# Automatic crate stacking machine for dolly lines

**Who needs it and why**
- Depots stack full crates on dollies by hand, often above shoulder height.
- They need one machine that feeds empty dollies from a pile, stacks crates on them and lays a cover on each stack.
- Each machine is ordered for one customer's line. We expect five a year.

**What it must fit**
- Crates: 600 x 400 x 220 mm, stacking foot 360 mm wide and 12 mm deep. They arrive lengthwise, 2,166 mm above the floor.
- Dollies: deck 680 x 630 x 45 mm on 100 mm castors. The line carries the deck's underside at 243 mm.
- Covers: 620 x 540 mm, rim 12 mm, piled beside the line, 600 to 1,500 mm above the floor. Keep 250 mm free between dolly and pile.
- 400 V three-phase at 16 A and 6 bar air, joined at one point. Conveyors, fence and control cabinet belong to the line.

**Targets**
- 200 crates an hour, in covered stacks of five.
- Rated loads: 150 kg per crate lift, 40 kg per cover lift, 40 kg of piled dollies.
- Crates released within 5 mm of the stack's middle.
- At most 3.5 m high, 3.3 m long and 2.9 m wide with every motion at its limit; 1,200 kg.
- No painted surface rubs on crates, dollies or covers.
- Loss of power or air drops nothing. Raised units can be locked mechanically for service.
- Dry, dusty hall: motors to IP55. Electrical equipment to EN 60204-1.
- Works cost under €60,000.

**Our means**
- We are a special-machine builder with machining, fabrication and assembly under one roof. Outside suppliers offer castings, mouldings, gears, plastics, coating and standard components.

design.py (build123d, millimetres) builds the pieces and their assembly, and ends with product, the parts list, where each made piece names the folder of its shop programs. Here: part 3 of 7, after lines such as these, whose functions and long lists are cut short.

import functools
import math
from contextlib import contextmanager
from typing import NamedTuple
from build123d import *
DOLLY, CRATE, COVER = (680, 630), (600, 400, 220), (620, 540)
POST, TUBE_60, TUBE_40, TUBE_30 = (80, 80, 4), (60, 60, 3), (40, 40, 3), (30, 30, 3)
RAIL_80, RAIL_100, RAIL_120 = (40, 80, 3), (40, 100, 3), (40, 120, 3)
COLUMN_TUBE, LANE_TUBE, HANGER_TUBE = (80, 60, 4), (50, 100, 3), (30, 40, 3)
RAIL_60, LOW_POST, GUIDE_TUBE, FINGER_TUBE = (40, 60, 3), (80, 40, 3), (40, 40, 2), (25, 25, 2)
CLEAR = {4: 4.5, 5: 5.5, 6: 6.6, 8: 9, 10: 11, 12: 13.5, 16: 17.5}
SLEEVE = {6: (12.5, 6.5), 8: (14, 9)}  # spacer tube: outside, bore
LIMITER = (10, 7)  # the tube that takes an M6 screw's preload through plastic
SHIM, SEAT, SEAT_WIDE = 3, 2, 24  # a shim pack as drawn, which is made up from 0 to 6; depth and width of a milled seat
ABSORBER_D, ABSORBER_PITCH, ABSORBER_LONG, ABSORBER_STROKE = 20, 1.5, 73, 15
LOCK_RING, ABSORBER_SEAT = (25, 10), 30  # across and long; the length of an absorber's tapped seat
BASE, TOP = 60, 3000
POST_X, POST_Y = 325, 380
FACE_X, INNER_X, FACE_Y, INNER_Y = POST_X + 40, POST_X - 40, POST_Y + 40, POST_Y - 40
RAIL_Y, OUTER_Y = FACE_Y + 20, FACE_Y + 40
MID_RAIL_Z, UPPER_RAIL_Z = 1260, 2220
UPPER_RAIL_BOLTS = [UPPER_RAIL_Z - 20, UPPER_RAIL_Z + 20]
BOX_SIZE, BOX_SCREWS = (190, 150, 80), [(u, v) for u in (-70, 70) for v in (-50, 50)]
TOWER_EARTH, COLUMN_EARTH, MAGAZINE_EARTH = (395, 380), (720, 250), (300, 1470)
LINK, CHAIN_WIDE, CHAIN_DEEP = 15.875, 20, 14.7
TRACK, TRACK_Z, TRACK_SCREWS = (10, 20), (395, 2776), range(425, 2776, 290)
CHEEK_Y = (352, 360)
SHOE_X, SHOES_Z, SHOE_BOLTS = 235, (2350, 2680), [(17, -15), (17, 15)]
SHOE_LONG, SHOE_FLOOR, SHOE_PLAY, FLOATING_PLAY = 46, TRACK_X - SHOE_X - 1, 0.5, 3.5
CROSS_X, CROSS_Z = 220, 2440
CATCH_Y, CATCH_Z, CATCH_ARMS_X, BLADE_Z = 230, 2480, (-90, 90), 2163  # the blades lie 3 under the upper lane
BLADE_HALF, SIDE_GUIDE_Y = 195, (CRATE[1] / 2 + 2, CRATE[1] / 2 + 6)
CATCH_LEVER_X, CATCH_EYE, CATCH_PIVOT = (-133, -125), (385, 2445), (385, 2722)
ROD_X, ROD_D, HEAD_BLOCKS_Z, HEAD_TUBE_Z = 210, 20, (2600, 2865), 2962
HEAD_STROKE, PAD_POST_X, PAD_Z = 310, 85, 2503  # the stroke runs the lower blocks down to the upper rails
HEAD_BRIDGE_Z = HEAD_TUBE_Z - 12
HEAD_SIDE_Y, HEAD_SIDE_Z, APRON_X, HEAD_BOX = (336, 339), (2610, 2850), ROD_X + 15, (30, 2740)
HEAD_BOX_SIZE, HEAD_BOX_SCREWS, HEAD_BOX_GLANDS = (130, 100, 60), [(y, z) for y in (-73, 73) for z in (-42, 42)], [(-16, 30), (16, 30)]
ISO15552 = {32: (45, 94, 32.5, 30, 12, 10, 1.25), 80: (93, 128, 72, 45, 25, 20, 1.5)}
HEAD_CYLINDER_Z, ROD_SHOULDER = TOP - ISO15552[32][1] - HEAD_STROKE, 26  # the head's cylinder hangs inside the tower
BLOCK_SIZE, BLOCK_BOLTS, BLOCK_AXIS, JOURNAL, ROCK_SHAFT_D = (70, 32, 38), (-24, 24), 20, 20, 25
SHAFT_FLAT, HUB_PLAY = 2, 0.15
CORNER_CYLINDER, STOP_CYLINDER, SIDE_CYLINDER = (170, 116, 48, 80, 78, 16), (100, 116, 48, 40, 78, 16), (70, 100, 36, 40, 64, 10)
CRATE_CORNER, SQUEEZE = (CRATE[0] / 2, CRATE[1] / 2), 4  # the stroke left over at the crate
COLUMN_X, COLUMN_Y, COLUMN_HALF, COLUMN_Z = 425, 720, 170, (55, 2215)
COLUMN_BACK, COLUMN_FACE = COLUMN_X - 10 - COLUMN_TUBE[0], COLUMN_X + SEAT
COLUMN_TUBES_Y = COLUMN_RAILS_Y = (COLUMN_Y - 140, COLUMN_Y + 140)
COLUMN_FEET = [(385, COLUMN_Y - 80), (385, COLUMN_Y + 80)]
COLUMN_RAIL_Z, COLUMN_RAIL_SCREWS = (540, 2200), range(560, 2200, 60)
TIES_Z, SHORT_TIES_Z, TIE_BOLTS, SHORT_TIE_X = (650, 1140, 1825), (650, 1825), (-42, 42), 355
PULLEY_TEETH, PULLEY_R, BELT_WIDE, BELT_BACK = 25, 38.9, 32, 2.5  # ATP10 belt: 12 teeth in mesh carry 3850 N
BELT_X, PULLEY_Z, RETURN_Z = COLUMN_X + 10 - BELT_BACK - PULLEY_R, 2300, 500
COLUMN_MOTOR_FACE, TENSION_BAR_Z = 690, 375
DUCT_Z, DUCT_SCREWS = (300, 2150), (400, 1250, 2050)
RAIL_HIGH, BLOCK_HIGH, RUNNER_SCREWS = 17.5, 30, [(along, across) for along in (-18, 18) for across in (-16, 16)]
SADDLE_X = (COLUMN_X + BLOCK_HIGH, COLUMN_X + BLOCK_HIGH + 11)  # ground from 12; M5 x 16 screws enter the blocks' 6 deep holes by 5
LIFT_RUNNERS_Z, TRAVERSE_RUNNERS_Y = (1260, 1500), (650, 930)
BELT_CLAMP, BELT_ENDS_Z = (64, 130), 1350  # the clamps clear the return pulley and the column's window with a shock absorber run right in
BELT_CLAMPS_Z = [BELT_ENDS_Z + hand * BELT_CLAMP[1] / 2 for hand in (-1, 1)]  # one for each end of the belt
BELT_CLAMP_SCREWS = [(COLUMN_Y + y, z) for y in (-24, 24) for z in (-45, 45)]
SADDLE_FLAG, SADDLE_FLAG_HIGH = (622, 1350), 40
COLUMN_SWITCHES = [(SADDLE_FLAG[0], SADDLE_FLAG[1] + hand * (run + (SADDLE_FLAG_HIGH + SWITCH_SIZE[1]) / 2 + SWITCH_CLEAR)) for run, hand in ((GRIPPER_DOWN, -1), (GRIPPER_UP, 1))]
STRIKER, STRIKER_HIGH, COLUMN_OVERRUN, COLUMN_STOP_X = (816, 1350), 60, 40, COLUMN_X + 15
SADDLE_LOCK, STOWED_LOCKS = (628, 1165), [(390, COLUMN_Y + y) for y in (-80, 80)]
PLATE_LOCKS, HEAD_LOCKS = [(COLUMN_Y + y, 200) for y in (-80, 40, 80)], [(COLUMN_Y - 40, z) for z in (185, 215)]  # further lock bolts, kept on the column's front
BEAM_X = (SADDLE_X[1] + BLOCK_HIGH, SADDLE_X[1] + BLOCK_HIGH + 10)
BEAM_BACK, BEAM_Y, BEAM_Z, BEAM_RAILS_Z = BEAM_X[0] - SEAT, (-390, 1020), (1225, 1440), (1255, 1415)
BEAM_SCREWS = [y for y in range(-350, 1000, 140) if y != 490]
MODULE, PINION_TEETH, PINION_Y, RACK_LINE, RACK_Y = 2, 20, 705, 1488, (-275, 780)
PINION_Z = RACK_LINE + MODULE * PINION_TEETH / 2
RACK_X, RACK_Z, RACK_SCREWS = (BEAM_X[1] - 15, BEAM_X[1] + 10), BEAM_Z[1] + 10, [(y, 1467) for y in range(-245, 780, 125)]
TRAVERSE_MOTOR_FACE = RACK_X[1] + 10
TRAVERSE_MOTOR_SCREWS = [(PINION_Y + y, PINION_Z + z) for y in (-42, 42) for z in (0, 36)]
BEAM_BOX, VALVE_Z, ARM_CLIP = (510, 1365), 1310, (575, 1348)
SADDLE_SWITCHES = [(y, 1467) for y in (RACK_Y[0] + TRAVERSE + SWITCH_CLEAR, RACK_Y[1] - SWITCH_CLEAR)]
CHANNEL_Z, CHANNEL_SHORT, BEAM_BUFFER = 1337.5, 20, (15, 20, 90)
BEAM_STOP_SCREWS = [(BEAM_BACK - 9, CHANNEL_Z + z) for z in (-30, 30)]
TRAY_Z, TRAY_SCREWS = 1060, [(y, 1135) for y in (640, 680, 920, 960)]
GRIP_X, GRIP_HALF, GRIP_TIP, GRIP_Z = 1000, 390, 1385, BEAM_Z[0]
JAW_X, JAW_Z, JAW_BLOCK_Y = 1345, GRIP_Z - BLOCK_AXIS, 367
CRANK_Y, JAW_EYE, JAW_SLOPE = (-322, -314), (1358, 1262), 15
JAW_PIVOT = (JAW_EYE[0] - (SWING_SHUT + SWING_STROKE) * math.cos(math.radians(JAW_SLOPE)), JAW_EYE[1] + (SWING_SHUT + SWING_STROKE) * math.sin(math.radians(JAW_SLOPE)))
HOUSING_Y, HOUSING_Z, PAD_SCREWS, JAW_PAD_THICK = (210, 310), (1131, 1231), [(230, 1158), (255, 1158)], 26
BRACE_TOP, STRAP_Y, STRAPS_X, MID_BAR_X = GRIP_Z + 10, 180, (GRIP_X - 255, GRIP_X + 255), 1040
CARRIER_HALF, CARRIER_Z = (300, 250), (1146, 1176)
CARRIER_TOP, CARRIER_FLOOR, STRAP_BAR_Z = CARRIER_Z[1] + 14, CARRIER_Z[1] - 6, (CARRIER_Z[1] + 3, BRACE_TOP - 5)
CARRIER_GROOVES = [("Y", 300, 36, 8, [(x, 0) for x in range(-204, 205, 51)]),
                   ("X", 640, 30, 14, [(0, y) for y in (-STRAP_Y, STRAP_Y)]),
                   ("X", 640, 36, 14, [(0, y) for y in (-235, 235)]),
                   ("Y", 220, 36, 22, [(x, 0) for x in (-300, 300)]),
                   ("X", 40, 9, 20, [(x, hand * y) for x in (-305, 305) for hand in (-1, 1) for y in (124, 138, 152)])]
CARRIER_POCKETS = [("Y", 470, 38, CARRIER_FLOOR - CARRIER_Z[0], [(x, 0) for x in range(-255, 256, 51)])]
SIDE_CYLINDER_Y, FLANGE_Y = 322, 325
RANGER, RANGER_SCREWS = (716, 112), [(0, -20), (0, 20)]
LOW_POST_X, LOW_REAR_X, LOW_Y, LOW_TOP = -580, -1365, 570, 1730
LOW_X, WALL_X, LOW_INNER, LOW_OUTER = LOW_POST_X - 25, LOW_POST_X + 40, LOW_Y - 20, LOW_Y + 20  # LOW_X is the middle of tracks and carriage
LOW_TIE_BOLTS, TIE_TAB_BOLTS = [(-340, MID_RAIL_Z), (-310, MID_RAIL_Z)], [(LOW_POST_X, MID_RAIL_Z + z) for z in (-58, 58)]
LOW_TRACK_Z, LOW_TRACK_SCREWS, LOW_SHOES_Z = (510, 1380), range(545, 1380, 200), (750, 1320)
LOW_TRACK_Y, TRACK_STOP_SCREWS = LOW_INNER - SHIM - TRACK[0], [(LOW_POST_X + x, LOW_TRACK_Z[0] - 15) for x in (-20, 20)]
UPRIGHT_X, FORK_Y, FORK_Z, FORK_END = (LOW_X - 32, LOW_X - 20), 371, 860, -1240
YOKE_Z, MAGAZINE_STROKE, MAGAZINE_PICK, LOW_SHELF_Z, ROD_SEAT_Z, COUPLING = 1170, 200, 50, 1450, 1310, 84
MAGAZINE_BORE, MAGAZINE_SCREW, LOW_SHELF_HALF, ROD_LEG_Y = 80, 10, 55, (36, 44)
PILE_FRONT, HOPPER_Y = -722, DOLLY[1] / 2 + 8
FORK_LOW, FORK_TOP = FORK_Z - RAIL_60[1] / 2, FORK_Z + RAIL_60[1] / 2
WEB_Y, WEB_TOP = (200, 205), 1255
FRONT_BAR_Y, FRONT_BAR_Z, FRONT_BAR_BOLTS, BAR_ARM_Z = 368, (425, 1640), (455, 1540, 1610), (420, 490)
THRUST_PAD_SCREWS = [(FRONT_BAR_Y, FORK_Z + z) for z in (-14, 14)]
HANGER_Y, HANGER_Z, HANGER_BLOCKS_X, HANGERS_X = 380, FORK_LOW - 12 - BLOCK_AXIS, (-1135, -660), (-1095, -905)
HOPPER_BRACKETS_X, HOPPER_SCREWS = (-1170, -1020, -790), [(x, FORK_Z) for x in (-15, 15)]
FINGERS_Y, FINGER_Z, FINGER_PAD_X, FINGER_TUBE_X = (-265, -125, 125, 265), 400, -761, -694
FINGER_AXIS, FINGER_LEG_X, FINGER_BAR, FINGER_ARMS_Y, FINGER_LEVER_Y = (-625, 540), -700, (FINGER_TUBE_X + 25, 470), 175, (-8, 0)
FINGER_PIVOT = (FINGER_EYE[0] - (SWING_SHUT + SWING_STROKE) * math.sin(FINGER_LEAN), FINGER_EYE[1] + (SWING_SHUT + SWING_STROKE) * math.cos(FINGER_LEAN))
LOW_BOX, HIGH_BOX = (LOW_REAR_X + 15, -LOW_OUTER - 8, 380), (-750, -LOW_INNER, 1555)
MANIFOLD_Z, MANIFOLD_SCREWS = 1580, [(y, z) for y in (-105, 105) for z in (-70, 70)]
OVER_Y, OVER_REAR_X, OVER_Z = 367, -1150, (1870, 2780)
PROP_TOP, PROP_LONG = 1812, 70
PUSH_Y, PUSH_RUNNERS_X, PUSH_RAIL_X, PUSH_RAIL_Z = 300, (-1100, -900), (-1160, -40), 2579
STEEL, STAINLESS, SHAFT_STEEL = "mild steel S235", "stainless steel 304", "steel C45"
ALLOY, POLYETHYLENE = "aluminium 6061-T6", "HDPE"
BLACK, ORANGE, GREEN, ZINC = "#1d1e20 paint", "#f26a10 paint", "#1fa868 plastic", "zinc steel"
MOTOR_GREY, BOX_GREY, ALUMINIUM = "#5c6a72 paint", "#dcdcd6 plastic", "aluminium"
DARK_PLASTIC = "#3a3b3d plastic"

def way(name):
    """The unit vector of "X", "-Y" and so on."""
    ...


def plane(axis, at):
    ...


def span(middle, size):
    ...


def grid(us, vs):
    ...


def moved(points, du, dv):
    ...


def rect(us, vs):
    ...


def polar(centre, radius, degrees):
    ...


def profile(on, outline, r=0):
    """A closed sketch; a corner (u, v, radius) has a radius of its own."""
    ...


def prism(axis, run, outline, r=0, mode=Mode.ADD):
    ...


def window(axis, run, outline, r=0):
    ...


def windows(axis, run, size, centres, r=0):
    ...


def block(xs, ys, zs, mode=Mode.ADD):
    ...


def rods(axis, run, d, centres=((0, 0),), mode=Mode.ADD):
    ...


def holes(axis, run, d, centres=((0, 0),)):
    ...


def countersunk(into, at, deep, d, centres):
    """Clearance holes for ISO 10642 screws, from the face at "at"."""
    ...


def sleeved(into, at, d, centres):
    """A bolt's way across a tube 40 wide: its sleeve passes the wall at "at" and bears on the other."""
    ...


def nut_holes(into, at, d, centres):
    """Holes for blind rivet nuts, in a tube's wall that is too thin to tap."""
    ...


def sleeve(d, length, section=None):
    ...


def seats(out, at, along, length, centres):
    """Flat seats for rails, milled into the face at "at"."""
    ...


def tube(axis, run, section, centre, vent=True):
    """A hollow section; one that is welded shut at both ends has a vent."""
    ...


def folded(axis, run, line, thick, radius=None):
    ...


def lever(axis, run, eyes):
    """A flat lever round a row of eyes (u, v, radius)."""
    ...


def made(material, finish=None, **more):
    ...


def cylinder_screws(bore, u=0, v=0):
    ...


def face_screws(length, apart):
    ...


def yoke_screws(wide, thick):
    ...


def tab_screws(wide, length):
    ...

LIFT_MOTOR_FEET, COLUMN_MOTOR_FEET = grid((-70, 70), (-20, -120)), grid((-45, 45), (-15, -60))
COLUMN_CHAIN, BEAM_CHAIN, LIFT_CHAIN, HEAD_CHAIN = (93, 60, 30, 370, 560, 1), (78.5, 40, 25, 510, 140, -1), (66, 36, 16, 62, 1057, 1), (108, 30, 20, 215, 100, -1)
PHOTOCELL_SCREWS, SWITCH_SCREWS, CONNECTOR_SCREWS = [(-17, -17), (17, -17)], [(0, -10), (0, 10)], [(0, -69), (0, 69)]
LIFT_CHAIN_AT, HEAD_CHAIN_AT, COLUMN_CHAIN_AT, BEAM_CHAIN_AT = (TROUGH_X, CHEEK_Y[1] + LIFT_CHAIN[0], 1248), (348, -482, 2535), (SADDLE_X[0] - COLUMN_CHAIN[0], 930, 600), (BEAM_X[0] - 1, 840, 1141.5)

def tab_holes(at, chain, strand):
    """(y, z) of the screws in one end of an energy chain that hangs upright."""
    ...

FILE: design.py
@made(STEEL, ORANGE)
def make_catch_cylinder_lug():
    with BuildPart() as part:
        y, z = CATCH_PIVOT
        prism("X", CATCH_LEVER_X, [(CHEEK_Y[1], z - 14), (y + 14, z - 14, 10), (y + 14, z + 20, 10), (CHEEK_Y[1], z + 20)])
        holes("X", CATCH_LEVER_X, 8, [CATCH_PIVOT])
    return part.part


@made(STEEL, ZINC)
def make_clamp_sleeve():
    with BuildPart() as part:
        sleeve(6, CHAIN_WIDE)
    return part.part


def shoe(play):
    """It runs 1 off its track's face, and has this play on each of the track's edges."""
    slot = TRACK[1] / 2 + play
    prism("Z", span(0, 60), [(0, -20), (SHOE_LONG, -20), (SHOE_LONG, -slot), (SHOE_FLOOR, -slot), (SHOE_FLOOR, slot), (SHOE_LONG, slot), (SHOE_LONG, 20), (0, 20)])
    holes("Y", span(0, 40), SLEEVE[8][0] + 0.2, SHOE_BOLTS)


@made(POLYETHYLENE, GREEN)
def make_slide_shoe():
    with BuildPart() as part:
        shoe(SHOE_PLAY)
    return part.part


@made(POLYETHYLENE, GREEN)
def make_floating_shoe():
    with BuildPart() as part:
        shoe(FLOATING_PLAY)  # the near side's shoes guide the lift sideways; the far side's take up the welded tower's tolerance
    return part.part


@made(STEEL, ZINC)
def make_shoe_sleeve():
    with BuildPart() as part:
        sleeve(8, 40)
    return part.part


@made(STEEL, ORANGE)
def make_shoe_cover():
    with BuildPart() as part:
        prism("Y", (POST_Y + 20, POST_Y + 26), rect((SHOE_X, SHOE_X + 46), (SHOES_Z[0] - 45, SHOES_Z[1] + 35)), 4)
        holes("Y", (POST_Y + 20, POST_Y + 26), CLEAR[8], [screw for z in SHOES_Z for screw in moved(SHOE_BOLTS, SHOE_X, z)])
    return part.part


def bearing_block():
    length, wide, high = BLOCK_SIZE
    prism("Y", span(0, wide), [(-length / 2, 0), (length / 2, 0), (length / 2, high, 3), (-length / 2, high, 3)])
    holes("Y", span(0, wide), JOURNAL, [(0, BLOCK_AXIS)])
    holes("Z", (0, high), LIMITER[0] + 0.1, grid(BLOCK_BOLTS, [0]))


@made(POLYETHYLENE, GREEN)
def make_bearing_block():
    with BuildPart() as part:
        bearing_block()
    return part.part


@made(POLYETHYLENE, DARK_PLASTIC, folder="bearing_block")
def make_black_bearing_block():
    with BuildPart() as part:
        bearing_block()
    return part.part


@made(STEEL, ZINC)
def make_block_sleeve():
    with BuildPart() as part:
        sleeve(6, BLOCK_SIZE[2], LIMITER)
    return part.part


def rock_shaft(blocks_apart):
    """Bright bar h9, whose shoulders run between two bearing blocks."""
    shoulder, end = (blocks_apart - BLOCK_SIZE[1]) / 2 - 0.3, (blocks_apart + BLOCK_SIZE[1]) / 2
    half = [(ROCK_SHAFT_D / 2, shoulder), (JOURNAL / 2 - 0.1, shoulder), (JOURNAL / 2 - 0.1, end - 1), (JOURNAL / 2 - 1.1, end), (0, end)]
    revolve(profile(Plane.XZ, half + [(r, -z) for r, z in half[::-1]]), Axis.Z)
    block((-ROCK_SHAFT_D, SHAFT_FLAT - ROCK_SHAFT_D / 2), span(0, ROCK_SHAFT_D), (-end, end), Mode.SUBTRACT)


@made(STAINLESS)
def make_short_rock_shaft():
    with BuildPart() as part:
        rock_shaft(2 * CROSS_X)
    return part.part


@made(STAINLESS)
def make_long_rock_shaft():
    with BuildPart() as part:
        rock_shaft(2 * JAW_BLOCK_Y)
    return part.part


@made(STAINLESS)
def make_hanger_shaft():
    with BuildPart() as part:
        rock_shaft(HANGER_BLOCKS_X[1] - HANGER_BLOCKS_X[0])
    return part.part


def hub_bore(axis, run, centre, flat=-90):
    """Its flat, which lies in this direction, clocks a lever on its shaft before it is welded there."""
    radius = (ROCK_SHAFT_D + HUB_PLAY) / 2
    with BuildSketch(plane(axis, min(run))) as sketch:
        with Locations(centre):
            Circle(radius)
        with Locations(polar(centre, -SHAFT_FLAT, flat)):
            Rectangle(2 * radius, 4 * radius, rotation=flat, mode=Mode.INTERSECT)
    extrude(sketch.sketch, abs(run[1] - run[0]), dir=way(axis), mode=Mode.SUBTRACT)


@made(STAINLESS)
def make_catch_arm():
    with BuildPart() as part:
        y, z = CATCH_Y, CATCH_Z
        prism("X", span(0, 8), [(y - 22, z + 22, 20), (y - 22, z - 40), (SIDE_GUIDE_Y[1], z - 90), (SIDE_GUIDE_Y[1], BLADE_Z), (248, BLADE_Z), (y + 22, z - 40), (y + 22, z + 22, 20)])
        hub_bore("X", span(0, 8), (y, z))
    return part.part


@made(STAINLESS)
def make_catch_blade():
    with BuildPart() as part:
        prism("Z", (BLADE_Z - 6, BLADE_Z), rect((-BLADE_HALF, BLADE_HALF), (CRATE_CORNER[1] - 40, 256)), 6)  # reaches 20 under the stacking foot
    return part.part


@made(STAINLESS)
def make_side_guide():
    with BuildPart() as part:
        y = sum(SIDE_GUIDE_Y) / 2  # its flare takes the crate from the upper lane, and centres it within 2
        folded("Z", (BLADE_Z, BLADE_Z + 60), [(BLADE_HALF, y), (55 - BLADE_HALF, y), polar((55 - BLADE_HALF, y), 55, 165)], 4)
    return part.part


@made(STAINLESS)
def make_catch_lever():
    with BuildPart() as part:
        lever("X", CATCH_LEVER_X, [(CATCH_Y, CATCH_Z, 22), (*CATCH_EYE, 13)])
        hub_bore("X", CATCH_LEVER_X, (CATCH_Y, CATCH_Z))
        holes("X", CATCH_LEVER_X, 8, [CATCH_EYE])
    return part.part


# ---------------------------------------------------------------- Hold-down head


LEG_Y, HEAD_BRACKET_SCREWS = (409, 415), [(195, 2755), (195, 2781)]


@made(STAINLESS)
def make_guide_rod():
    with BuildPart() as part:
        rods("Z", (UPPER_RAIL_Z - 37, TOP), ROD_D, [(ROD_X, RAIL_Y)])
        holes("Y", span(RAIL_Y, ROD_D), CLEAR[6], grid([ROD_X], UPPER_RAIL_BOLTS))
        holes("Y", span(RAIL_Y, ROD_D), CLEAR[8], [(ROD_X, HEAD_BLOCKS_Z[0] - 36)])  # for work under the head, its legs rest on lock bolts put through two opposite rods
    return part.part


@made(STEEL, ZINC)
def make_rod_sleeve():
    with BuildPart() as part:
        sleeve(6, OUTER_Y - RAIL_Y - ROD_D / 2)
    return part.part


@made(POLYETHYLENE, GREEN)
def make_head_block():
    with BuildPart() as part:
        prism("Z", span(0, 58), rect(span(ROD_X, 60), (LEG_Y[1], OUTER_Y - 1)), 2)
        holes("Z", span(0, 58), ROD_D + 0.6, [(ROD_X, RAIL_Y)])
        holes("Y", (LEG_Y[1], OUTER_Y), LIMITER[0] + 0.1, grid(span(ROD_X, 40), [0]))
        holes("Y", (OUTER_Y - 10, OUTER_Y), 13, grid(span(ROD_X, 40), [0]))
    return part.part


@made(STEEL, ZINC)
def make_head_sleeve():
    with BuildPart() as part:
        sleeve(6, OUTER_Y - 10 - LEG_Y[1], LIMITER)
    return part.part


@made(STAINLESS)
def make_head_leg():
    with BuildPart() as part:
        prism("Y", LEG_Y, rect(span(ROD_X, 60), (HEAD_BLOCKS_Z[0] - 30, HEAD_TUBE_Z + 28)), 4)
        holes("Y", LEG_Y, 6, grid(span(ROD_X, 40), HEAD_BLOCKS_Z))
        holes("Y", LEG_Y, 5, HEAD_BRACKET_SCREWS)
    return part.part


@made(STAINLESS)
def make_head_tube():
    with BuildPart() as part:
        tube("Y", (-LEG_Y[0], LEG_Y[0]), TUBE_40, (ROD_X - 5, HEAD_TUBE_Z))
    return part.part


@made(STAINLESS)
def make_head_side():
    with BuildPart() as part:
        (low, top), end = HEAD_SIDE_Z, ROD_X - 25
        half = [(end - 30, low), (end, low + 30), (end, HEAD_TUBE_Z + 14, 0), (end - 8, HEAD_TUBE_Z + 14, 0), (end - 50, top)]
        prism("Y", HEAD_SIDE_Y, half + [(-x, *rest) for x, *rest in half[::-1]], 8)
        windows("Y", HEAD_SIDE_Y, (70, 70), grid((-15, 85), [top - 105]), 10)
    return part.part


@made(STAINLESS)
def make_head_side_rib():
    with BuildPart() as part:
        block(span(0, 2 * ROD_X - 70), (HEAD_SIDE_Y[1], HEAD_SIDE_Y[1] + 8), span(0, 25))
    return part.part


@made(STAINLESS, "#56575a stainless steel")
def make_head_apron():
    with BuildPart() as part:
        run = (APRON_X, APRON_X + 3)
        prism("X", run, rect(span(0, 2 * HEAD_SIDE_Y[0]), (HEAD_BOX[1] - 70, HEAD_TUBE_Z + 10)), 8)
        window("X", run, rect((-300, -90), (HEAD_BOX[1] - 40, HEAD_BOX[1] + 130)), 15)
        holes("X", run, 4, moved(HEAD_BOX_SCREWS, *HEAD_BOX))
    return part.part


@made(STAINLESS)
def make_head_bridge():
    with BuildPart() as part:
        run = (HEAD_BRIDGE_Z, HEAD_BRIDGE_Z + 8)
        half = [(ROD_X - 25, 40), (PAD_POST_X + 20, 82)]
        half += [(-x, y) for x, y in half[::-1]]
        prism("Z", run, half + [(-x, -y) for x, y in half], 5)
        window("Z", run, rect(span(0, 124), (-35, 62)), 8)  # the cylinder and its tubes pass here
    return part.part


@made(STAINLESS)
def make_pad_post():
    with BuildPart() as part:
        tube("Z", (PAD_Z, HEAD_BRIDGE_Z), TUBE_30, (PAD_POST_X, 0))
    return part.part


@made(STAINLESS)
def make_head_rod_seat():
    with BuildPart() as part:
        top = HEAD_CYLINDER_Z - ROD_SHOULDER
        prism("Z", (top - 10, top), rect(span(0, 2 * PAD_POST_X - 30), span(0, 26)))
        holes("Z", (top - 10, top), 10.2)
    return part.part


@made(STAINLESS)
def make_hold_down_pad():
    with BuildPart() as part:
        half = [(70, -213), (70, -70), (PAD_POST_X + 22, -25), (PAD_POST_X + 22, 25), (70, 70), (70, 213)]
        prism("Z", (PAD_Z - 6, PAD_Z), half + [(-x, -y) for x, y in half], 15)  # lands on the crate's long rims, between the catch arms
    return part.part


@made(STAINLESS)
def make_head_chain_bracket():
    with BuildPart() as part:
        folded("Z", (2742, 2794), [(183, -LEG_Y[1] - 2), (238, -LEG_Y[1] - 2), (238, -502)], 4)
        holes("Y", (-LEG_Y[1] - 4, -LEG_Y[1]), CLEAR[5], HEAD_BRACKET_SCREWS)
        holes("X", (236, 240), 4, tab_holes(HEAD_CHAIN_AT, HEAD_CHAIN, 0))
    return part.part


# ---------------------------------------------------------------- Column


TIE_RUN = (COLUMN_BACK + POST_X, COLUMN_TUBES_Y[1] - FACE_Y - 8)
GUTTER_Z, GUTTER_FACE, GUTTER_BRACKET, CONNECTOR_Z = (240, 1060), COLUMN_CHAIN_AT[0] - COLUMN_CHAIN[0], 60, 170

GUTTER_BRACKETS_Z = (GUTTER_Z[0] + GUTTER_BRACKET / 2, GUTTER_Z[1] - GUTTER_BRACKET / 2)
GUTTER_SCREWS, GUTTER_BRACKET_SCREWS = grid(span(COLUMN_CHAIN_AT[1], 30), [0]), grid(COLUMN_TUBES_Y[1:], span(0, 32))
PLATE_SCREWS = grid(COLUMN_TUBES_Y, [330]) + [(COLUMN_Y, 402)]  # they blank the holes by which the welded column is held for milling
# Seats: the way out of them, their face, their direction, length and middles. The first rail of a pair lies against its seat's flank
DATUM = (SEAT_WIDE - 20) / 2
COLUMN_SEATS = ("X", COLUMN_FACE, "Z", COLUMN_RAIL_Z[1] - COLUMN_RAIL_Z[0], grid((COLUMN_RAILS_Y[0] + DATUM, COLUMN_RAILS_Y[1]), [sum(COLUMN_RAIL_Z) / 2]))
BEAM_SEATS = ("-X", BEAM_BACK, "Y", BEAM_Y[1] - BEAM_Y[0], grid([sum(BEAM_Y) / 2], (BEAM_RAILS_Z[0] + DATUM, BEAM_RAILS_Z[1])))
RACK_SEAT = ("Z", RACK_Z + SEAT, "Y", RACK_Y[1] - RACK_Y[0], [(RACK_X[0] + SEAT_WIDE / 2, sum(RACK_Y) / 2)])
PUSH_SEAT = ("-Z", PUSH_RAIL_Z - SEAT, "X", PUSH_RAIL_X[1] - PUSH_RAIL_X[0], [(sum(PUSH_RAIL_X) / 2, PUSH_Y)])
COLUMN_MOTOR_SCREWS = [(BELT_X - x, COLUMN_MOTOR_FACE + z) for x, z in COLUMN_MOTOR_FEET]


def strut(section, run):
    """A tube along X that bridges run (along, across) between two faces at right angles, mitred for both."""
    length, slope, half = math.hypot(*run), run[1] / run[0], section[0]
    tube("X", (-2 * half, length + 2 * half), section, (0, 0))
    window("Z", span(0, 2 * half), [(-half * slope, -half), (half * slope, half), (-3 * half, half), (-3 * half, -half)])
    window("Z", span(0, 2 * half), [(length + half / slope, -half), (length + 3 * half, -half), (length + 3 * half, half), (length - half / slope, half)])


@made(STEEL, BLACK)
def make_column_plate():
    with BuildPart() as part:
        run = (COLUMN_X - 10, COLUMN_FACE)
        prism("X", run, rect(span(COLUMN_Y, 2 * COLUMN_HALF), COLUMN_Z))
        seats(*COLUMN_SEATS)
        window("X", run, rect(span(COLUMN_Y, 150), (420, 2160)), 74)
        window("X", run, rect(span(COLUMN_Y, 160), (COLUMN_Z[0], COLUMN_Z[0] + 30)))
        holes("X", run, 5, grid(COLUMN_RAILS_Y, COLUMN_RAIL_SCREWS))
        holes("X", run, 4, [screw for at in COLUMN_SWITCHES for screw in moved(SWITCH_SCREWS, *at)])
        holes("X", run, 6, [COLUMN_EARTH])
        holes("X", run, 8, PLATE_SCREWS + HEAD_LOCKS)
        holes("X", run, 16, PLATE_LOCKS)
        holes("X", run, CLEAR[16], [SADDLE_LOCK])  # for work on the belt or under the gripper, a lock bolt goes through here into the saddle
    return part.part


@made(STEEL, BLACK)
def make_inner_column_tube():
    with BuildPart() as part:
        tube("Z", COLUMN_Z, COLUMN_TUBE, (COLUMN_BACK + 40, COLUMN_TUBES_Y[0]), vent=False)
        nut_holes("X", COLUMN_BACK, 6, grid(COLUMN_TUBES_Y[:1], DUCT_SCREWS) + moved(CONNECTOR_SCREWS, COLUMN_TUBES_Y[0], CONNECTOR_Z))
    return part.part


@made(STEEL, BLACK)
def make_outer_column_tube():
    with BuildPart() as part:
        tube("Z", COLUMN_Z, COLUMN_TUBE, (COLUMN_BACK + 40, COLUMN_TUBES_Y[1]), vent=False)
        nut_holes("X", COLUMN_BACK, 6, [screw for z in GUTTER_BRACKETS_Z for screw in moved(GUTTER_BRACKET_SCREWS, 0, z)])
    return part.part


@made(STEEL, BLACK)
def make_column_tube_cap():
    with BuildPart() as part:
        prism("Z", (COLUMN_Z[1], COLUMN_Z[1] + 5), rect(span(COLUMN_BACK + 40, 76), span(COLUMN_TUBES_Y[1], 56)), 6)
    return part.part


@made(STEEL, BLACK)
def make_column_base():
    with BuildPart() as part:
        prism("Z", (COLUMN_Z[0] - 10, COLUMN_Z[0]), rect((COLUMN_BACK, COLUMN_FACE), span(COLUMN_Y, 2 * COLUMN_HALF)), 3)
        holes("Z", (COLUMN_Z[0] - 10, COLUMN_Z[0]), 22, COLUMN_FEET)
    return part.part


@made(STEEL, BLACK)
def make_column_cap():
    with BuildPart() as part:
        run = (COLUMN_Z[1], COLUMN_Z[1] + 15)
        prism("Z", run, rect((COLUMN_BACK - 2, SADDLE_X[0] - 1), (COLUMN_Y - COLUMN_HALF - 5, COLUMN_MOTOR_FACE)), 4)
        holes("Z", run, CLEAR[8], COLUMN_MOTOR_SCREWS)
    return part.part


@made(STEEL, BLACK)
def make_rail_stop():
    with BuildPart() as part:
        block((COLUMN_FACE, SADDLE_X[0] - 1), span(STRIKER[0], 35), span(0, ABSORBER_SEAT))
        holes("Z", span(0, ABSORBER_SEAT), ABSORBER_D, [(COLUMN_STOP_X, STRIKER[0])])
    return part.part


@made(STEEL, BLACK)
def make_tension_bar():
    with BuildPart() as part:
        prism("Z", (TENSION_BAR_Z, TENSION_BAR_Z + 15), rect((370, COLUMN_X - 10), (COLUMN_TUBES_Y[0] + 30, COLUMN_TUBES_Y[1] - 30)))
        holes("Z", (TENSION_BAR_Z, TENSION_BAR_Z + 15), CLEAR[10], [(BELT_X, COLUMN_Y)])
        holes("Z", (TENSION_BAR_Z, TENSION_BAR_Z + 15), 16, STOWED_LOCKS)  # two of the lock bolts are kept here
    return part.part


@made(ALLOY, ALUMINIUM)
def make_pulley_fork():
    with BuildPart() as part:
        outline = [(-26, -80), (26, -80), (26, 18), (20, 18), (20, -66, 6), (-20, -66, 6), (-20, 18), (-26, 18)]
        prism("X", span(BELT_X, 36), [(COLUMN_Y + corner[0], RETURN_Z + corner[1], *corner[2:]) for corner in outline])
        holes("Y", span(COLUMN_Y, 52), 12.2, [(BELT_X, RETURN_Z)])
        holes("Z", (RETURN_Z - 80, RETURN_Z - 66), 10, [(BELT_X, COLUMN_Y)])
    return part.part


@made(STEEL, BLACK)
def make_long_tie():
    with BuildPart() as part:
        strut(TUBE_40, TIE_RUN)
    return part.part


@made(STEEL, BLACK)
def make_short_tie():
    with BuildPart() as part:
        tube("Y", (FACE_Y + 8, COLUMN_Y - COLUMN_HALF), TUBE_40, (SHORT_TIE_X + 4, 0))
    return part.part


@made(STEEL, BLACK)
def make_tie_foot():
    with BuildPart() as part:
        prism("Y", (FACE_Y, FACE_Y + 8), rect(span(0, 84), span(0, 112)), 6)
        holes("Y", (FACE_Y, FACE_Y + 8), CLEAR[8], grid([0], TIE_BOLTS))
    return part.part


@made(STAINLESS)
def make_chain_gutter():
    with BuildPart() as part:
        side, face = COLUMN_Y + COLUMN_HALF, GUTTER_FACE
        folded("Z", GUTTER_Z, [(face + 40, side + 2), (face - 2, side + 2), (face - 2, side + 78), (face + 40, side + 78)], 4)
        holes("X", (face - 4, face), CLEAR[6], [screw for z in GUTTER_BRACKETS_Z for screw in moved(GUTTER_SCREWS, 0, z)])
        holes("X", (face - 4, face), 4, tab_holes(COLUMN_CHAIN_AT, COLUMN_CHAIN, 0))
    return part.part


@made(STAINLESS)
def make_gutter_bracket():
    with BuildPart() as part:
        side, back = COLUMN_Y + COLUMN_HALF, GUTTER_FACE - 4
        folded("Z", span(0, GUTTER_BRACKET), [(COLUMN_BACK - 2, side - 45), (COLUMN_BACK - 2, side - 2), (back - 2, side - 2), (back - 2, side + 72)], 4)
        holes("X", (COLUMN_BACK - 4, COLUMN_BACK), CLEAR[6], GUTTER_BRACKET_SCREWS)
        holes("X", (back - 4, back), CLEAR[6], GUTTER_SCREWS)
    return part.part


LIFT_RUNNER_SCREWS = [(y + across, z + along) for y in COLUMN_RAILS_Y for z in LIFT_RUNNERS_Z for along, across in RUNNER_SCREWS]
TRAVERSE_RUNNER_SCREWS = [screw for y in TRAVERSE_RUNNERS_Y for z in BEAM_RAILS_Z for screw in moved(RUNNER_SCREWS, y, z)]
STRIKER_SCREWS, FLAG_SCREWS = grid(STRIKER[:1], span(STRIKER[1], 36)), grid(SADDLE_FLAG[:1], span(SADDLE_FLAG[1], 20))


@made(STEEL, ORANGE)
def make_saddle():
    with BuildPart() as part:
        prism("X", SADDLE_X, rect((COLUMN_Y - COLUMN_HALF, 980), (1120, 1560)), 10)
        holes("X", SADDLE_X, CLEAR[5], LIFT_RUNNER_SCREWS + TRAVERSE_RUNNER_SCREWS + FLAG_SCREWS)
        holes("X", SADDLE_X, CLEAR[8], STRIKER_SCREWS)
        holes("X", SADDLE_X, 16, [SADDLE_LOCK])
        holes("X", SADDLE_X, 8, [screw for z in BELT_CLAMPS_Z for screw in moved(BELT_CLAMP_SCREWS, 0, z)])
        holes("X", SADDLE_X, 6, TRAVERSE_MOTOR_SCREWS + TRAY_SCREWS)
        holes("X", SADDLE_X, 4, tab_holes(COLUMN_CHAIN_AT, COLUMN_CHAIN, 1) + [(y + along, z) for y, z in SADDLE_SWITCHES for _, along in SWITCH_SCREWS])
    return part.part


@made(STEEL, ORANGE)
def make_saddle_flag():
    with BuildPart() as part:
        run = (SADDLE_X[0] - 12, SADDLE_X[0])
        prism("X", run, rect(span(SADDLE_FLAG[0], 24), span(SADDLE_FLAG[1], SADDLE_FLAG_HIGH)))  # passes the switches at 4
        holes("X", run, 5, FLAG_SCREWS)
    return part.part


@made(STEEL, ZINC)
def make_striker():
    with BuildPart() as part:
        run = (SADDLE_X[0] - 25, SADDLE_X[0])
        block(run, span(STRIKER[0], 30), span(STRIKER[1], STRIKER_HIGH))
        holes("X", run, 8, STRIKER_SCREWS)
    return part.part


@made(ALLOY, ALUMINIUM)
def make_belt_spacer():
    with BuildPart() as part:
        run = (SADDLE_X[0] - 25, SADDLE_X[0])
        block(run, span(COLUMN_Y, BELT_CLAMP[0]), span(0, BELT_CLAMP[1]))
        block((run[0], run[0] + 5), span(COLUMN_Y, BELT_WIDE + 1), span(0, BELT_CLAMP[1]), Mode.SUBTRACT)
        holes("X", run, CLEAR[8], BELT_CLAMP_SCREWS)
    return part.part


@made(ALLOY, "#5c6a72 anodised aluminium")
def make_motor_mount():
    with BuildPart() as part:
        outline = [(-55, -11, 3), (-26, -11), (-26, 26, 25), (26, 26, 25), (26, -11), (55, -11, 3), (55, 50, 5), (-55, 50, 5)]
        prism("X", (SADDLE_X[1], TRAVERSE_MOTOR_FACE), [(PINION_Y + corner[0], PINION_Z + corner[1], *corner[2:]) for corner in outline])
        holes("X", (SADDLE_X[1], TRAVERSE_MOTOR_FACE), CLEAR[6], TRAVERSE_MOTOR_SCREWS)
    return part.part


BEAM_CHAIN_SCREWS = [[(BEAM_CHAIN_AT[0] + across, BEAM_CHAIN_AT[1] - along) for along, across in tab_screws(BEAM_CHAIN[1], length)] for length in BEAM_CHAIN[3:]]


@made(STAINLESS)
def make_chain_tray():
    with BuildPart() as part:
        x = SADDLE_X[1]
        folded("Y", (620, 1400), [(x + 2, 1150), (x + 2, TRAY_Z + 1), (x + 55, TRAY_Z + 1)], 4)
        for ys in ((700, 900), (980, 1400)):
            block((x, x + 4), ys, (TRAY_Z + 35, 1150), Mode.SUBTRACT)
        holes("X", (x, x + 4), CLEAR[6], TRAY_SCREWS)
        holes("Z", (TRAY_Z - 1, TRAY_Z + 3), 4, BEAM_CHAIN_SCREWS[1])
    return part.part


# ---------------------------------------------------------------- Traverse beam and gripper


ARM_SLOPE = ((BEAM_X[1], 1444), (1285, 1270))
SIDE_SCREWS = [(GRIP_X + y, SIDE_CYLINDER_Y - x) for x, y in face_screws(SIDE_CYLINDER[0], SIDE_CYLINDER[4])]
SIDE_Z = GRIP_Z - SIDE_CYLINDER[2] / 2
STRAP_SCREWS, MID_BAR_SCREWS = grid(STRAPS_X, (-STRAP_Y, STRAP_Y)), grid([MID_BAR_X], (-305, 305))


@made(STEEL, ORANGE)
def make_beam_plate():
    with BuildPart() as part:
        run = (BEAM_BACK, BEAM_X[1])
        prism("X", run, rect(BEAM_Y, BEAM_Z))
        seats(*BEAM_SEATS)
        for ys in ((-334, -20), (20, 307), (635, 905)):
            window("X", run, rect(ys, (1297, 1378)), 4)
        holes("X", run, CLEAR[6], grid(BEAM_SCREWS, BEAM_RAILS_Z))
        holes("X", run, 13, grid((-228, 747, 850), [1280]) + grid((747, 850), [1393]))
        holes("X", run, 5, moved(BOX_SCREWS, *BEAM_BOX))
        holes("X", run, 4, grid([0], span(VALVE_Z, 32)))
    return part.part


@made(STEEL, ORANGE)
def make_beam_channel():
    with BuildPart() as part:
        low, top = span(CHANNEL_Z, 102)
        folded("Y", (BEAM_Y[0] + CHANNEL_SHORT, BEAM_Y[1] - CHANNEL_SHORT), [(BEAM_BACK, low), (BEAM_BACK - 19.5, low), (BEAM_BACK - 19.5, top), (BEAM_BACK, top)], 3)
    return part.part


@made(STEEL, ORANGE)
def make_rack_ledge():
    with BuildPart() as part:
        block((BEAM_X[1] - 30, BEAM_X[1]), BEAM_Y, (BEAM_Z[1], RACK_Z + SEAT))
        seats(*RACK_SEAT)
    return part.part


@made(STEEL, ORANGE)
def make_rack_back():
    with BuildPart() as part:
        run = (RACK_X[0] - 8, RACK_X[0])  # the rack is screwed to it from the front
        block(run, RACK_Y, (RACK_Z + SEAT, RACK_Z + SEAT + 30))
        holes("X", run, 6, RACK_SCREWS)
    return part.part


@made(STEEL, ORANGE)
def make_channel_cap():
    with BuildPart() as part:
        block((BEAM_BACK - 20, BEAM_BACK), (-CHANNEL_SHORT, -8), span(CHANNEL_Z, 105))  # drawn from the beam's end
        holes("Y", (-CHANNEL_SHORT, -8), 6, BEAM_STOP_SCREWS)
    return part.part


@made(STEEL, ORANGE)
def make_beam_stop():
    with BuildPart() as part:
        prism("Y", (-8, 0), rect((SADDLE_X[0] + 2, BEAM_BACK), span(CHANNEL_Z, 100)), 2)  # it keeps the rails in their blocks
        holes("Y", (-8, 0), CLEAR[6], BEAM_STOP_SCREWS)
    return part.part


@made(STEEL, ORANGE)
def make_beam_chain_anchor():
    with BuildPart() as part:
        prism("Z", (GRIP_Z - 5, GRIP_Z), rect(span(BEAM_CHAIN_AT[0], 48), (275, 322)), 3)
        holes("Z", (GRIP_Z - 5, GRIP_Z), 4, BEAM_CHAIN_SCREWS[0])
    return part.part


def gripper_arm(sy):
    web = (sy * (GRIP_HALF - 5), sy * GRIP_HALF)
    folded("X", (BEAM_X[1], GRIP_TIP), [(sy * FLANGE_Y, GRIP_Z + 2.5), (sy * (GRIP_HALF - 2.5), GRIP_Z + 2.5), (sy * (GRIP_HALF - 2.5), GRIP_Z + 25)], 5)
    prism("Y", web, [(BEAM_X[1], GRIP_Z + 25), (GRIP_TIP, GRIP_Z + 25), (GRIP_TIP, GRIP_Z + 36, 5), *ARM_SLOPE[::-1]])
    window("Y", web, rect((530, 545), (1262, 1412)), 4)
    window("Y", web, [(585, 1260), (1075, 1260), (1075, 1281), (585, 1390)], 5)
    holes("Y", web, 4, [ARM_CLIP])
    holes("Z", (GRIP_Z, GRIP_Z + 5), CLEAR[6], [(x + along, sy * JAW_BLOCK_Y) for x in (JAW_X, 2 * GRIP_X - JAW_X) for along in BLOCK_BOLTS] + [(x, sy * y) for x, y in SIDE_SCREWS])


@made(STEEL, ORANGE)
def make_near_arm():
    with BuildPart() as part:
        gripper_arm(-1)
    return part.part


@made(STEEL, ORANGE)
def make_far_arm():
    with BuildPart() as part:
        gripper_arm(1)
    return part.part


@made(STEEL, ORANGE)
def make_arm_strap():
    with BuildPart() as part:
        prism("Z", (0, 5), rect((8, math.dist(*ARM_SLOPE)), span(0, 30)))
    return part.part


@made(STEEL, ORANGE)
def make_cross_brace():
    with BuildPart() as part:
        run, (near, far), half_x, half_y = (BRACE_TOP - 5, BRACE_TOP), span(0, 550), 235, 285
        side = [(far, 370), (far - 40, 370), (far - 40, 335), (near + 40, 335), (near + 40, 370), (near, 370)]
        prism("Z", run, moved(side + [(-x, -y) for x, y in side], GRIP_X, 0), 3)
        dx, dy = 15 * math.hypot(half_x, half_y) / half_y, 15 * math.hypot(half_x, half_y) / half_x
        for hand in (1, -1):
            window("Z", run, moved([(hand * dx, 0), (hand * half_x, dy - half_y), (hand * half_x, half_y - dy)], GRIP_X, 0), 5)
            window("Z", run, moved([(0, hand * dy), (half_x - dx, hand * half_y), (dx - half_x, hand * half_y)], GRIP_X, 0), 5)
        holes("Z", run, CLEAR[6], STRAP_SCREWS + MID_BAR_SCREWS)
    return part.part


@made(STEEL, ORANGE)
def make_jaw_cylinder_lug():
    with BuildPart() as part:
        x, z = JAW_PIVOT
        prism("Y", CRANK_Y, [(x - 24, BRACE_TOP), (x + 10, BRACE_TOP), (x + 13, z + 13, 11), (x - 13, z + 13, 11)])
        holes("Y", CRANK_Y, 8, [JAW_PIVOT])
    return part.part


@made(STAINLESS)
def make_rear_bar():
    with BuildPart() as part:
        tube("Y", span(0, 590), TUBE_30, (STRAPS_X[0], BRACE_TOP + 15), vent=False)
        nut_holes("Z", BRACE_TOP, 6, STRAP_SCREWS[:2])
    return part.part


@made(STAINLESS)
def make_sensor_strap():
    with BuildPart() as part:
        (x, y), top, front = RANGER, BRACE_TOP + 32, STRAPS_X[0] + 17
        folded("Y", span(y, 56), [(x - 14, top), (front, top), (front, BRACE_TOP + 2)], 4)
        holes("Z", span(top, 4), 13, [RANGER])
        holes("Z", span(top, 4), 4, moved(RANGER_SCREWS, x, y))
    return part.part


@made(STAINLESS)
def make_middle_bar():
    with BuildPart() as part:
        tube("Y", span(0, 660), TUBE_30, (MID_BAR_X, BRACE_TOP + 15), vent=False)
        nut_holes("Z", BRACE_TOP, 6, MID_BAR_SCREWS)
    return part.part


@made(STAINLESS)
def make_front_bar():
    with BuildPart() as part:
        block(span(STRAPS_X[1], 20), span(0, 610), (BRACE_TOP, BRACE_TOP + 12))
        holes("Z", (BRACE_TOP, BRACE_TOP + 12), 6, STRAP_SCREWS[2:])
    return part.part


@made(STEEL, ZINC)
def make_strap_spacer():
    with BuildPart() as part:
        sleeve(6, STRAP_BAR_Z[1] - STRAP_BAR_Z[0], LIMITER)
    return part.part


@made(POLYETHYLENE, BOX_GREY)
def make_strap_bar():
    with BuildPart() as part:
        (back, front), (low, top) = span(GRIP_X, 580), STRAP_BAR_Z
        prism("Y", span(STRAP_Y, 28), [(back, low), (front, low), (front, top, 20), (back, top, 20)], 3)
        holes("Z", STRAP_BAR_Z, LIMITER[0] + 0.1, grid(STRAPS_X, [STRAP_Y]))
    return part.part


@made(STAINLESS)
def make_hook_strap():
    with BuildPart() as part:
        side = COVER[0] / 2 + 3.5  # the cover passes between the flared ends with 2 to spare, and seats on the frame
        end = [polar((side, CARRIER_Z[0] + 6), 16, -55), (side, CARRIER_Z[0] + 6), (side, CARRIER_Z[1] + 1.5)]
        folded("Y", span(STRAP_Y, 28), moved(end + [(-x, z) for x, z in end[::-1]], GRIP_X, 0), 3)
        holes("Z", (CARRIER_Z[1], CARRIER_Z[1] + 3), CLEAR[6], grid(STRAPS_X, [STRAP_Y]))
    return part.part


@made(POLYETHYLENE, "#aab0b8 plastic")
def make_carrier_frame():
    with BuildPart() as part:
        (half_x, half_y), run = CARRIER_HALF, (CARRIER_Z[0], CARRIER_TOP)  # the jaws hold a cover's rim under this ribbed tray
        prism("Z", run, rect(span(GRIP_X, 2 * half_x), span(0, 2 * half_y)), 12)
        for grooves, face, hand in ((CARRIER_GROOVES, CARRIER_TOP, -1), (CARRIER_POCKETS, CARRIER_Z[0], 1)):
            for axis, long, wide, deep, middles in grooves:
                with BuildSketch(plane("Z", face)):
                    with Locations(*moved(middles, GRIP_X, 0)):
                        SlotOverall(long, wide, rotation=90 * (axis == "Y"))
                extrude(amount=hand * deep, mode=Mode.SUBTRACT)
        holes("Z", run, LIMITER[0] + 0.1, STRAP_SCREWS)
        holes("Z", run, 13, [RANGER])  # the distance sensor looks through here: it finds the top of the pile, and sees a cover that is held
    return part.part


@made(STEEL, ZINC)
def make_carrier_sleeve():
    with BuildPart() as part:
        sleeve(6, CARRIER_Z[1] - CARRIER_FLOOR, LIMITER)
    return part.part


def jaw_housing(sy):
    inner, outer, back = sy * (HOUSING_Y[0] + 1.5), sy * (HOUSING_Y[1] - 1.5), JAW_X - 30
    folded("Z", HOUSING_Z, [(back, inner), (GRIP_TIP - 1.5, inner), (GRIP_TIP - 1.5, outer), (back, outer)], 3)
    hub_bore("Y", [sy * y for y in HOUSING_Y], (JAW_X, JAW_Z))
    holes("X", (GRIP_TIP - 3, GRIP_TIP), CLEAR[6], [(sy * y, z) for y, z in PAD_SCREWS])


@made(STAINLESS)
def make_left_jaw_housing():
    with BuildPart() as part:
        jaw_housing(-1)
    return part.part


@made(STAINLESS)
def make_right_jaw_housing():
    with BuildPart() as part:
        jaw_housing(1)
    return part.part


@made(POLYETHYLENE, GREEN)
def make_jaw_pad():
    with BuildPart() as part:
        face, low = GRIP_TIP - 3, HOUSING_Z[0]
        prism("Y", (218, 267), [(1285, low - 8, 3), (1305, low - 21, 3), (face, low - 21, 3), (face, 1175), (face - JAW_PAD_THICK, 1175, 3), (face - JAW_PAD_THICK, low, 7), (1285, low, 3)])
        holes("X", (face - JAW_PAD_THICK, face), LIMITER[0] + 0.1, PAD_SCREWS)
    return part.part


@made(STAINLESS)
def make_jaw_crank():
    with BuildPart() as part:
        lever("Y", CRANK_Y, [(JAW_X, JAW_Z, 20), (*JAW_EYE, 13)])
        hub_bore("Y", CRANK_Y, (JAW_X, JAW_Z))
        holes("Y", CRANK_Y, 8, [JAW_EYE])
    return part.part


SIDE_YOKE_SCREWS = moved(yoke_screws(*SIDE_CYLINDER[1:3]), GRIP_X, SIDE_Z)


@made(STAINLESS)
def make_side_bar():
    with BuildPart() as part:
        run, low = (SIDE_CYLINDER_Y - 22, SIDE_CYLINDER_Y - 14), HOUSING_Z[0]  # level with the jaws' lips, so that it bears on the whole rim
        prism("Y", run, moved([(-288, low + 12), (-260, low), (260, low), (288, low + 12), (288, 1200), (60, 1200), (50, 1221), (-50, 1221), (-60, 1200), (-288, 1200)], GRIP_X, 0), 4)
        holes("Y", run, CLEAR[6], SIDE_YOKE_SCREWS)
    return part.part


# ---------------------------------------------------------------- Dolly magazine


STRUT_RUN = (320, 355)


def magazine_post(sy):
    tube("Z", (BASE + 80, LOW_TOP - 80), LOW_POST, (LOW_POST_X, sy * LOW_Y), vent=False)
    nut_holes("Y" if sy > 0 else "-Y", sy * LOW_INNER, 6, grid([LOW_X], LOW_TRACK_SCREWS) + TRACK_STOP_SCREWS)
    nut_holes("-Y" if sy > 0 else "Y", sy * LOW_OUTER, 8, TIE_TAB_BOLTS)
    holes("Y", (sy * LOW_INNER, sy * LOW_OUTER), CLEAR[16], [(LOW_X + 23, LOW_SHOES_Z[0] - 40)])  # for work under the carriage, its shoe covers rest on the two lock bolts put through here


@made(STEEL, BLACK)
def make_magazine_post():
    with BuildPart() as part:
        magazine_post(1)
    return part.part


@made(STEEL, BLACK)
def make_near_magazine_post():
    with BuildPart() as part:
        magazine_post(-1)
    return part.part


@made(STEEL, BLACK)
def make_magazine_rear_post():
    with BuildPart() as part:
        tube("Z", (BASE + 80, LOW_TOP - 80), LOW_POST, (LOW_REAR_X, LOW_Y))
    return part.part


@made(STEEL, BLACK)
def make_magazine_sill():
    with BuildPart() as part:
        tube("X", (LOW_REAR_X - 50, WALL_X + 10), RAIL_80, (LOW_Y, BASE + 40), vent=False)
    return part.part


@made(STEEL, BLACK)
def make_magazine_lintel():
    with BuildPart() as part:
        tube("X", (LOW_REAR_X - 40, WALL_X), RAIL_80, (LOW_Y, LOW_TOP - 40), vent=False)
    return part.part


@made(STEEL, BLACK)
def make_magazine_cross_tube():
    with BuildPart() as part:
        tube("Y", (-LOW_INNER, LOW_INNER), TUBE_60, (OVER_REAR_X + 10, LOW_TOP - 36))
    return part.part


@made(STEEL, BLACK)
def make_prop_block():
    with BuildPart() as part:
        block(span(OVER_REAR_X + 10, 50), span(OVER_Y, 40), (LOW_TOP - 6, PROP_TOP))
    return part.part


@made(STEEL, BLACK)
def make_magazine_wall():
    with BuildPart() as part:
        run = (WALL_X, WALL_X + 8)
        prism("X", run, rect(span(0, 2 * LOW_OUTER), (LOW_SHELF_Z - 20, LOW_TOP)), 4)
        holes("X", run, 6, moved(MANIFOLD_SCREWS, 0, MANIFOLD_Z) + [MAGAZINE_EARTH])
        holes("X", run, CLEAR[6], grid((-FRONT_BAR_Y, FRONT_BAR_Y), FRONT_BAR_BOLTS[1:]))
    return part.part


@made(STAINLESS)
def make_magazine_front_bar():
    with BuildPart() as part:
        tube("Z", FRONT_BAR_Z, GUIDE_TUBE, (WALL_X + 28, FRONT_BAR_Y), vent=False)  # the carriage leans on it under the pile's weight
        nut_holes("X", WALL_X + 8, 6, grid([FRONT_BAR_Y], FRONT_BAR_BOLTS))
    return part.part


@made(STEEL, BLACK)
def make_front_bar_arm():
    with BuildPart() as part:
        prism("X", (WALL_X, WALL_X + 8), rect((FRONT_BAR_Y - 20, LOW_Y + 10), BAR_ARM_Z), 4)
        holes("X", (WALL_X, WALL_X + 8), CLEAR[6], [(FRONT_BAR_Y, FRONT_BAR_BOLTS[0])])
    return part.part


@made(POLYETHYLENE, DARK_PLASTIC)
def make_thrust_pad():
    with BuildPart() as part:
        back, face = LOW_X + 20, WALL_X + 7.5
        prism("X", (back, face), rect(span(FRONT_BAR_Y, 40), span(FORK_Z, 56)), 4)
        countersunk("-X", face, face - back, 6, THRUST_PAD_SCREWS)
    return part.part


@made(STEEL, BLACK)
def make_magazine_shelf():
    with BuildPart() as part:
        run = (LOW_SHELF_Z - 10, LOW_SHELF_Z)
        prism("Z", run, [(WALL_X, -110), (WALL_X, 110), (LOW_X - LOW_SHELF_HALF, LOW_SHELF_HALF, 8), (LOW_X - LOW_SHELF_HALF, -LOW_SHELF_HALF, 8)])
        holes("Z", run, CLEAR[MAGAZINE_SCREW], cylinder_screws(MAGAZINE_BORE, LOW_X))
        holes("Z", run, 45.5, [(LOW_X, 0)])
    return part.part


@made(STEEL, BLACK)
def make_magazine_tie():
    with BuildPart() as part:
        tube("X", (LOW_POST_X - 45, -275), RAIL_80, (LOW_OUTER + 20, MID_RAIL_Z), vent=False)
        sleeved("-Y", LOW_OUTER + 40, 8, LOW_TIE_BOLTS)
    return part.part


@made(STEEL, BLACK)
def make_tie_spacer():
    with BuildPart() as part:
        tube("Y", (OUTER_Y + 20, LOW_OUTER), TUBE_60, (-POST_X, MID_RAIL_Z), vent=False)
    return part.part


@made(STEEL, BLACK)
def make_tie_tab():
    with BuildPart() as part:
        run = (LOW_OUTER, LOW_OUTER + 12)
        prism("Y", run, rect(span(0, 60), span(0, 36)), 4)
        holes("Y", run, CLEAR[8])
    return part.part


@made(STEEL, BLACK)
def make_low_box_plate():
    with BuildPart() as part:
        x, y, z = LOW_BOX
        prism("Y", (y, y + 8), rect(span(x, 180), span(z, 140)), 6)
        holes("Y", (y, y + 8), 5, moved(BOX_SCREWS, x, z))
    return part.part


@made(STEEL, BLACK)
def make_high_box_plate():
    with BuildPart() as part:
        x, y, z = HIGH_BOX
        prism("Y", (y, y + 8), [(x + 95, z - 75), (x + 95, LOW_TOP - 30), (x - 340, LOW_TOP - 30), (x - 340, LOW_TOP - 80), (x - 150, z - 75)], 5)
        holes("Y", (y, y + 8), 5, moved(BOX_SCREWS, x, z))
    return part.part


@made(STAINLESS)
def make_magazine_track():
    with BuildPart() as part:
        block(span(LOW_X, TRACK[1]), (LOW_TRACK_Y, LOW_TRACK_Y + TRACK[0]), LOW_TRACK_Z)
        countersunk("Y", LOW_TRACK_Y, TRACK[0], 6, grid([LOW_X], LOW_TRACK_SCREWS))
    return part.part


@made(STEEL, ZINC)
def make_track_stop():
    with BuildPart() as part:
        run = (LOW_INNER - 30, LOW_INNER)
        block(span(LOW_POST_X, 80), run, (LOW_TRACK_Z[0] - 30, LOW_TRACK_Z[0]))  # catches the carriage 10 under its stroke
        holes("Y", run, CLEAR[6], TRACK_STOP_SCREWS)
    return part.part


LOW_SHOE_Y = LOW_INNER - 50
LOW_SHOE_BOLTS = [screw for z in LOW_SHOES_Z for screw in moved(SHOE_BOLTS, LOW_SHOE_Y, z)]


@made(STEEL, ORANGE)
def make_upright():
    with BuildPart() as part:
        low, top, inner, ear, head = LOW_SHOES_Z[0] - 30, LOW_SHOES_Z[1] + 30, 425, FORK_Y - 28, FORK_TOP + STRUT_RUN[1]
        prism("X", UPRIGHT_X, [(inner, low), (LOW_TRACK_Y, low), (LOW_TRACK_Y, top), (inner, top), (inner, head + 35), (ear, head + 35), (ear, head - 35), (inner, head - 80),
                               (inner, FORK_TOP + 10), (ear, FORK_TOP + 10), (ear, FORK_LOW - 10), (inner, FORK_LOW - 10)], 6)
        holes("X", UPRIGHT_X, 8, LOW_SHOE_BOLTS)
    return part.part


@made(STEEL, ORANGE)
def make_upright_cover():
    with BuildPart() as part:
        prism("X", (LOW_X + 20, LOW_X + 26), rect((LOW_SHOE_Y, LOW_SHOE_Y + 46), (LOW_SHOES_Z[0] - 30, LOW_SHOES_Z[1] + 30)), 4)
        holes("X", (LOW_X + 20, LOW_X + 26), CLEAR[8], LOW_SHOE_BOLTS)
    return part.part


@made(STEEL, ORANGE)
def make_lower_yoke():
    with BuildPart() as part:
        tube("Y", span(0, 960), RAIL_60, (LOW_X, FORK_Z), vent=False)
        nut_holes("-X", LOW_X + 20, 6, [(hand * y, z) for hand in (1, -1) for y, z in THRUST_PAD_SCREWS])
    return part.part


@made(STEEL, ORANGE)
def make_upper_yoke():
    with BuildPart() as part:
        tube("Y", span(0, 960), RAIL_80, (LOW_X, YOKE_Z), vent=False)
    return part.part

@made(STEEL, ORANGE)
def make_carriage_web():
    with BuildPart() as part:
        y = sum(WEB_Y) / 2  # ties the two yokes together, and carries a leg of the fingers
        folded("X", (FINGER_LEG_X - 16, LOW_X - 20), [(y, FORK_LOW - 30), (y, WEB_TOP), (y + 60, WEB_TOP)], 5)
    return part.part


@made(STEEL, ORANGE)
def make_rod_seat():
    with BuildPart() as part:
        prism("Z", (ROD_SEAT_Z - 12, ROD_SEAT_Z), rect(span(LOW_X, 46), span(0, 2 * ROD_LEG_Y[1] + 8)), 4)
        holes("Z", (ROD_SEAT_Z - 12, ROD_SEAT_Z), ISO15552[MAGAZINE_BORE][5] + 0.5, [(LOW_X, 0)])
    return part.part


@made(STEEL, ORANGE)
def make_rod_seat_leg():
    with BuildPart() as part:
        prism("Y", ROD_LEG_Y, rect(span(LOW_X, 28), (YOKE_Z + 40, ROD_SEAT_Z - 12)))
    return part.part


@made(STEEL, ORANGE)
def make_fork():
    with BuildPart() as part:
        tube("X", (FORK_END, UPRIGHT_X[0]), RAIL_60, (FORK_Y, FORK_Z), vent=False)
    return part.part


@made(STEEL, ORANGE)
def make_fork_strut():
    with BuildPart() as part:
        strut(TUBE_30, STRUT_RUN)
    return part.part


@made(STEEL, ORANGE)
def make_block_pad():
    with BuildPart() as part:
        prism("Z", (FORK_LOW - 12, FORK_LOW), rect(span(0, 32), span(HANGER_Y, BLOCK_SIZE[0] + 10)), 3)
        holes("Z", (FORK_LOW - 12, FORK_LOW), 6, [(0, HANGER_Y + y) for y in BLOCK_BOLTS])
    return part.part


@made(STAINLESS)
def make_finger_block_pad():
    with BuildPart() as part:
        x, low = FINGER_AXIS[0], FINGER_AXIS[1] + BLOCK_AXIS
        prism("Z", (low, low + 12), rect((FINGER_LEG_X + 15, x + BLOCK_SIZE[0] / 2), span(CROSS_X, 32)))
        holes("Z", (low, low + 12), 6, [(x + along, CROSS_X) for along in BLOCK_BOLTS])
    return part.part


@made(STAINLESS)
def make_finger_leg():
    with BuildPart() as part:
        tube("Z", (FINGER_Z + 40, FORK_Z), TUBE_30, (FINGER_LEG_X, CROSS_X), vent=False)
    return part.part


@made(STEEL, ORANGE)
def make_finger_cylinder_lug():
    with BuildPart() as part:
        x, z = FINGER_PIVOT
        prism("Y", FINGER_LEVER_Y, [(x - 13, FORK_LOW), (x - 13, z - 13, 11), (x + 13, z - 13, 11), (x + 16, FORK_LOW)])
        holes("Y", FINGER_LEVER_Y, 8, [FINGER_PIVOT])
    return part.part


@made(STEEL, ORANGE)
def make_hopper_bracket():
    with BuildPart() as part:
        run = (HOPPER_Y + 3, FORK_Y - 20)
        block(span(0, 60), run, span(FORK_Z, 30))
        holes("Y", run, 6, HOPPER_SCREWS)
    return part.part
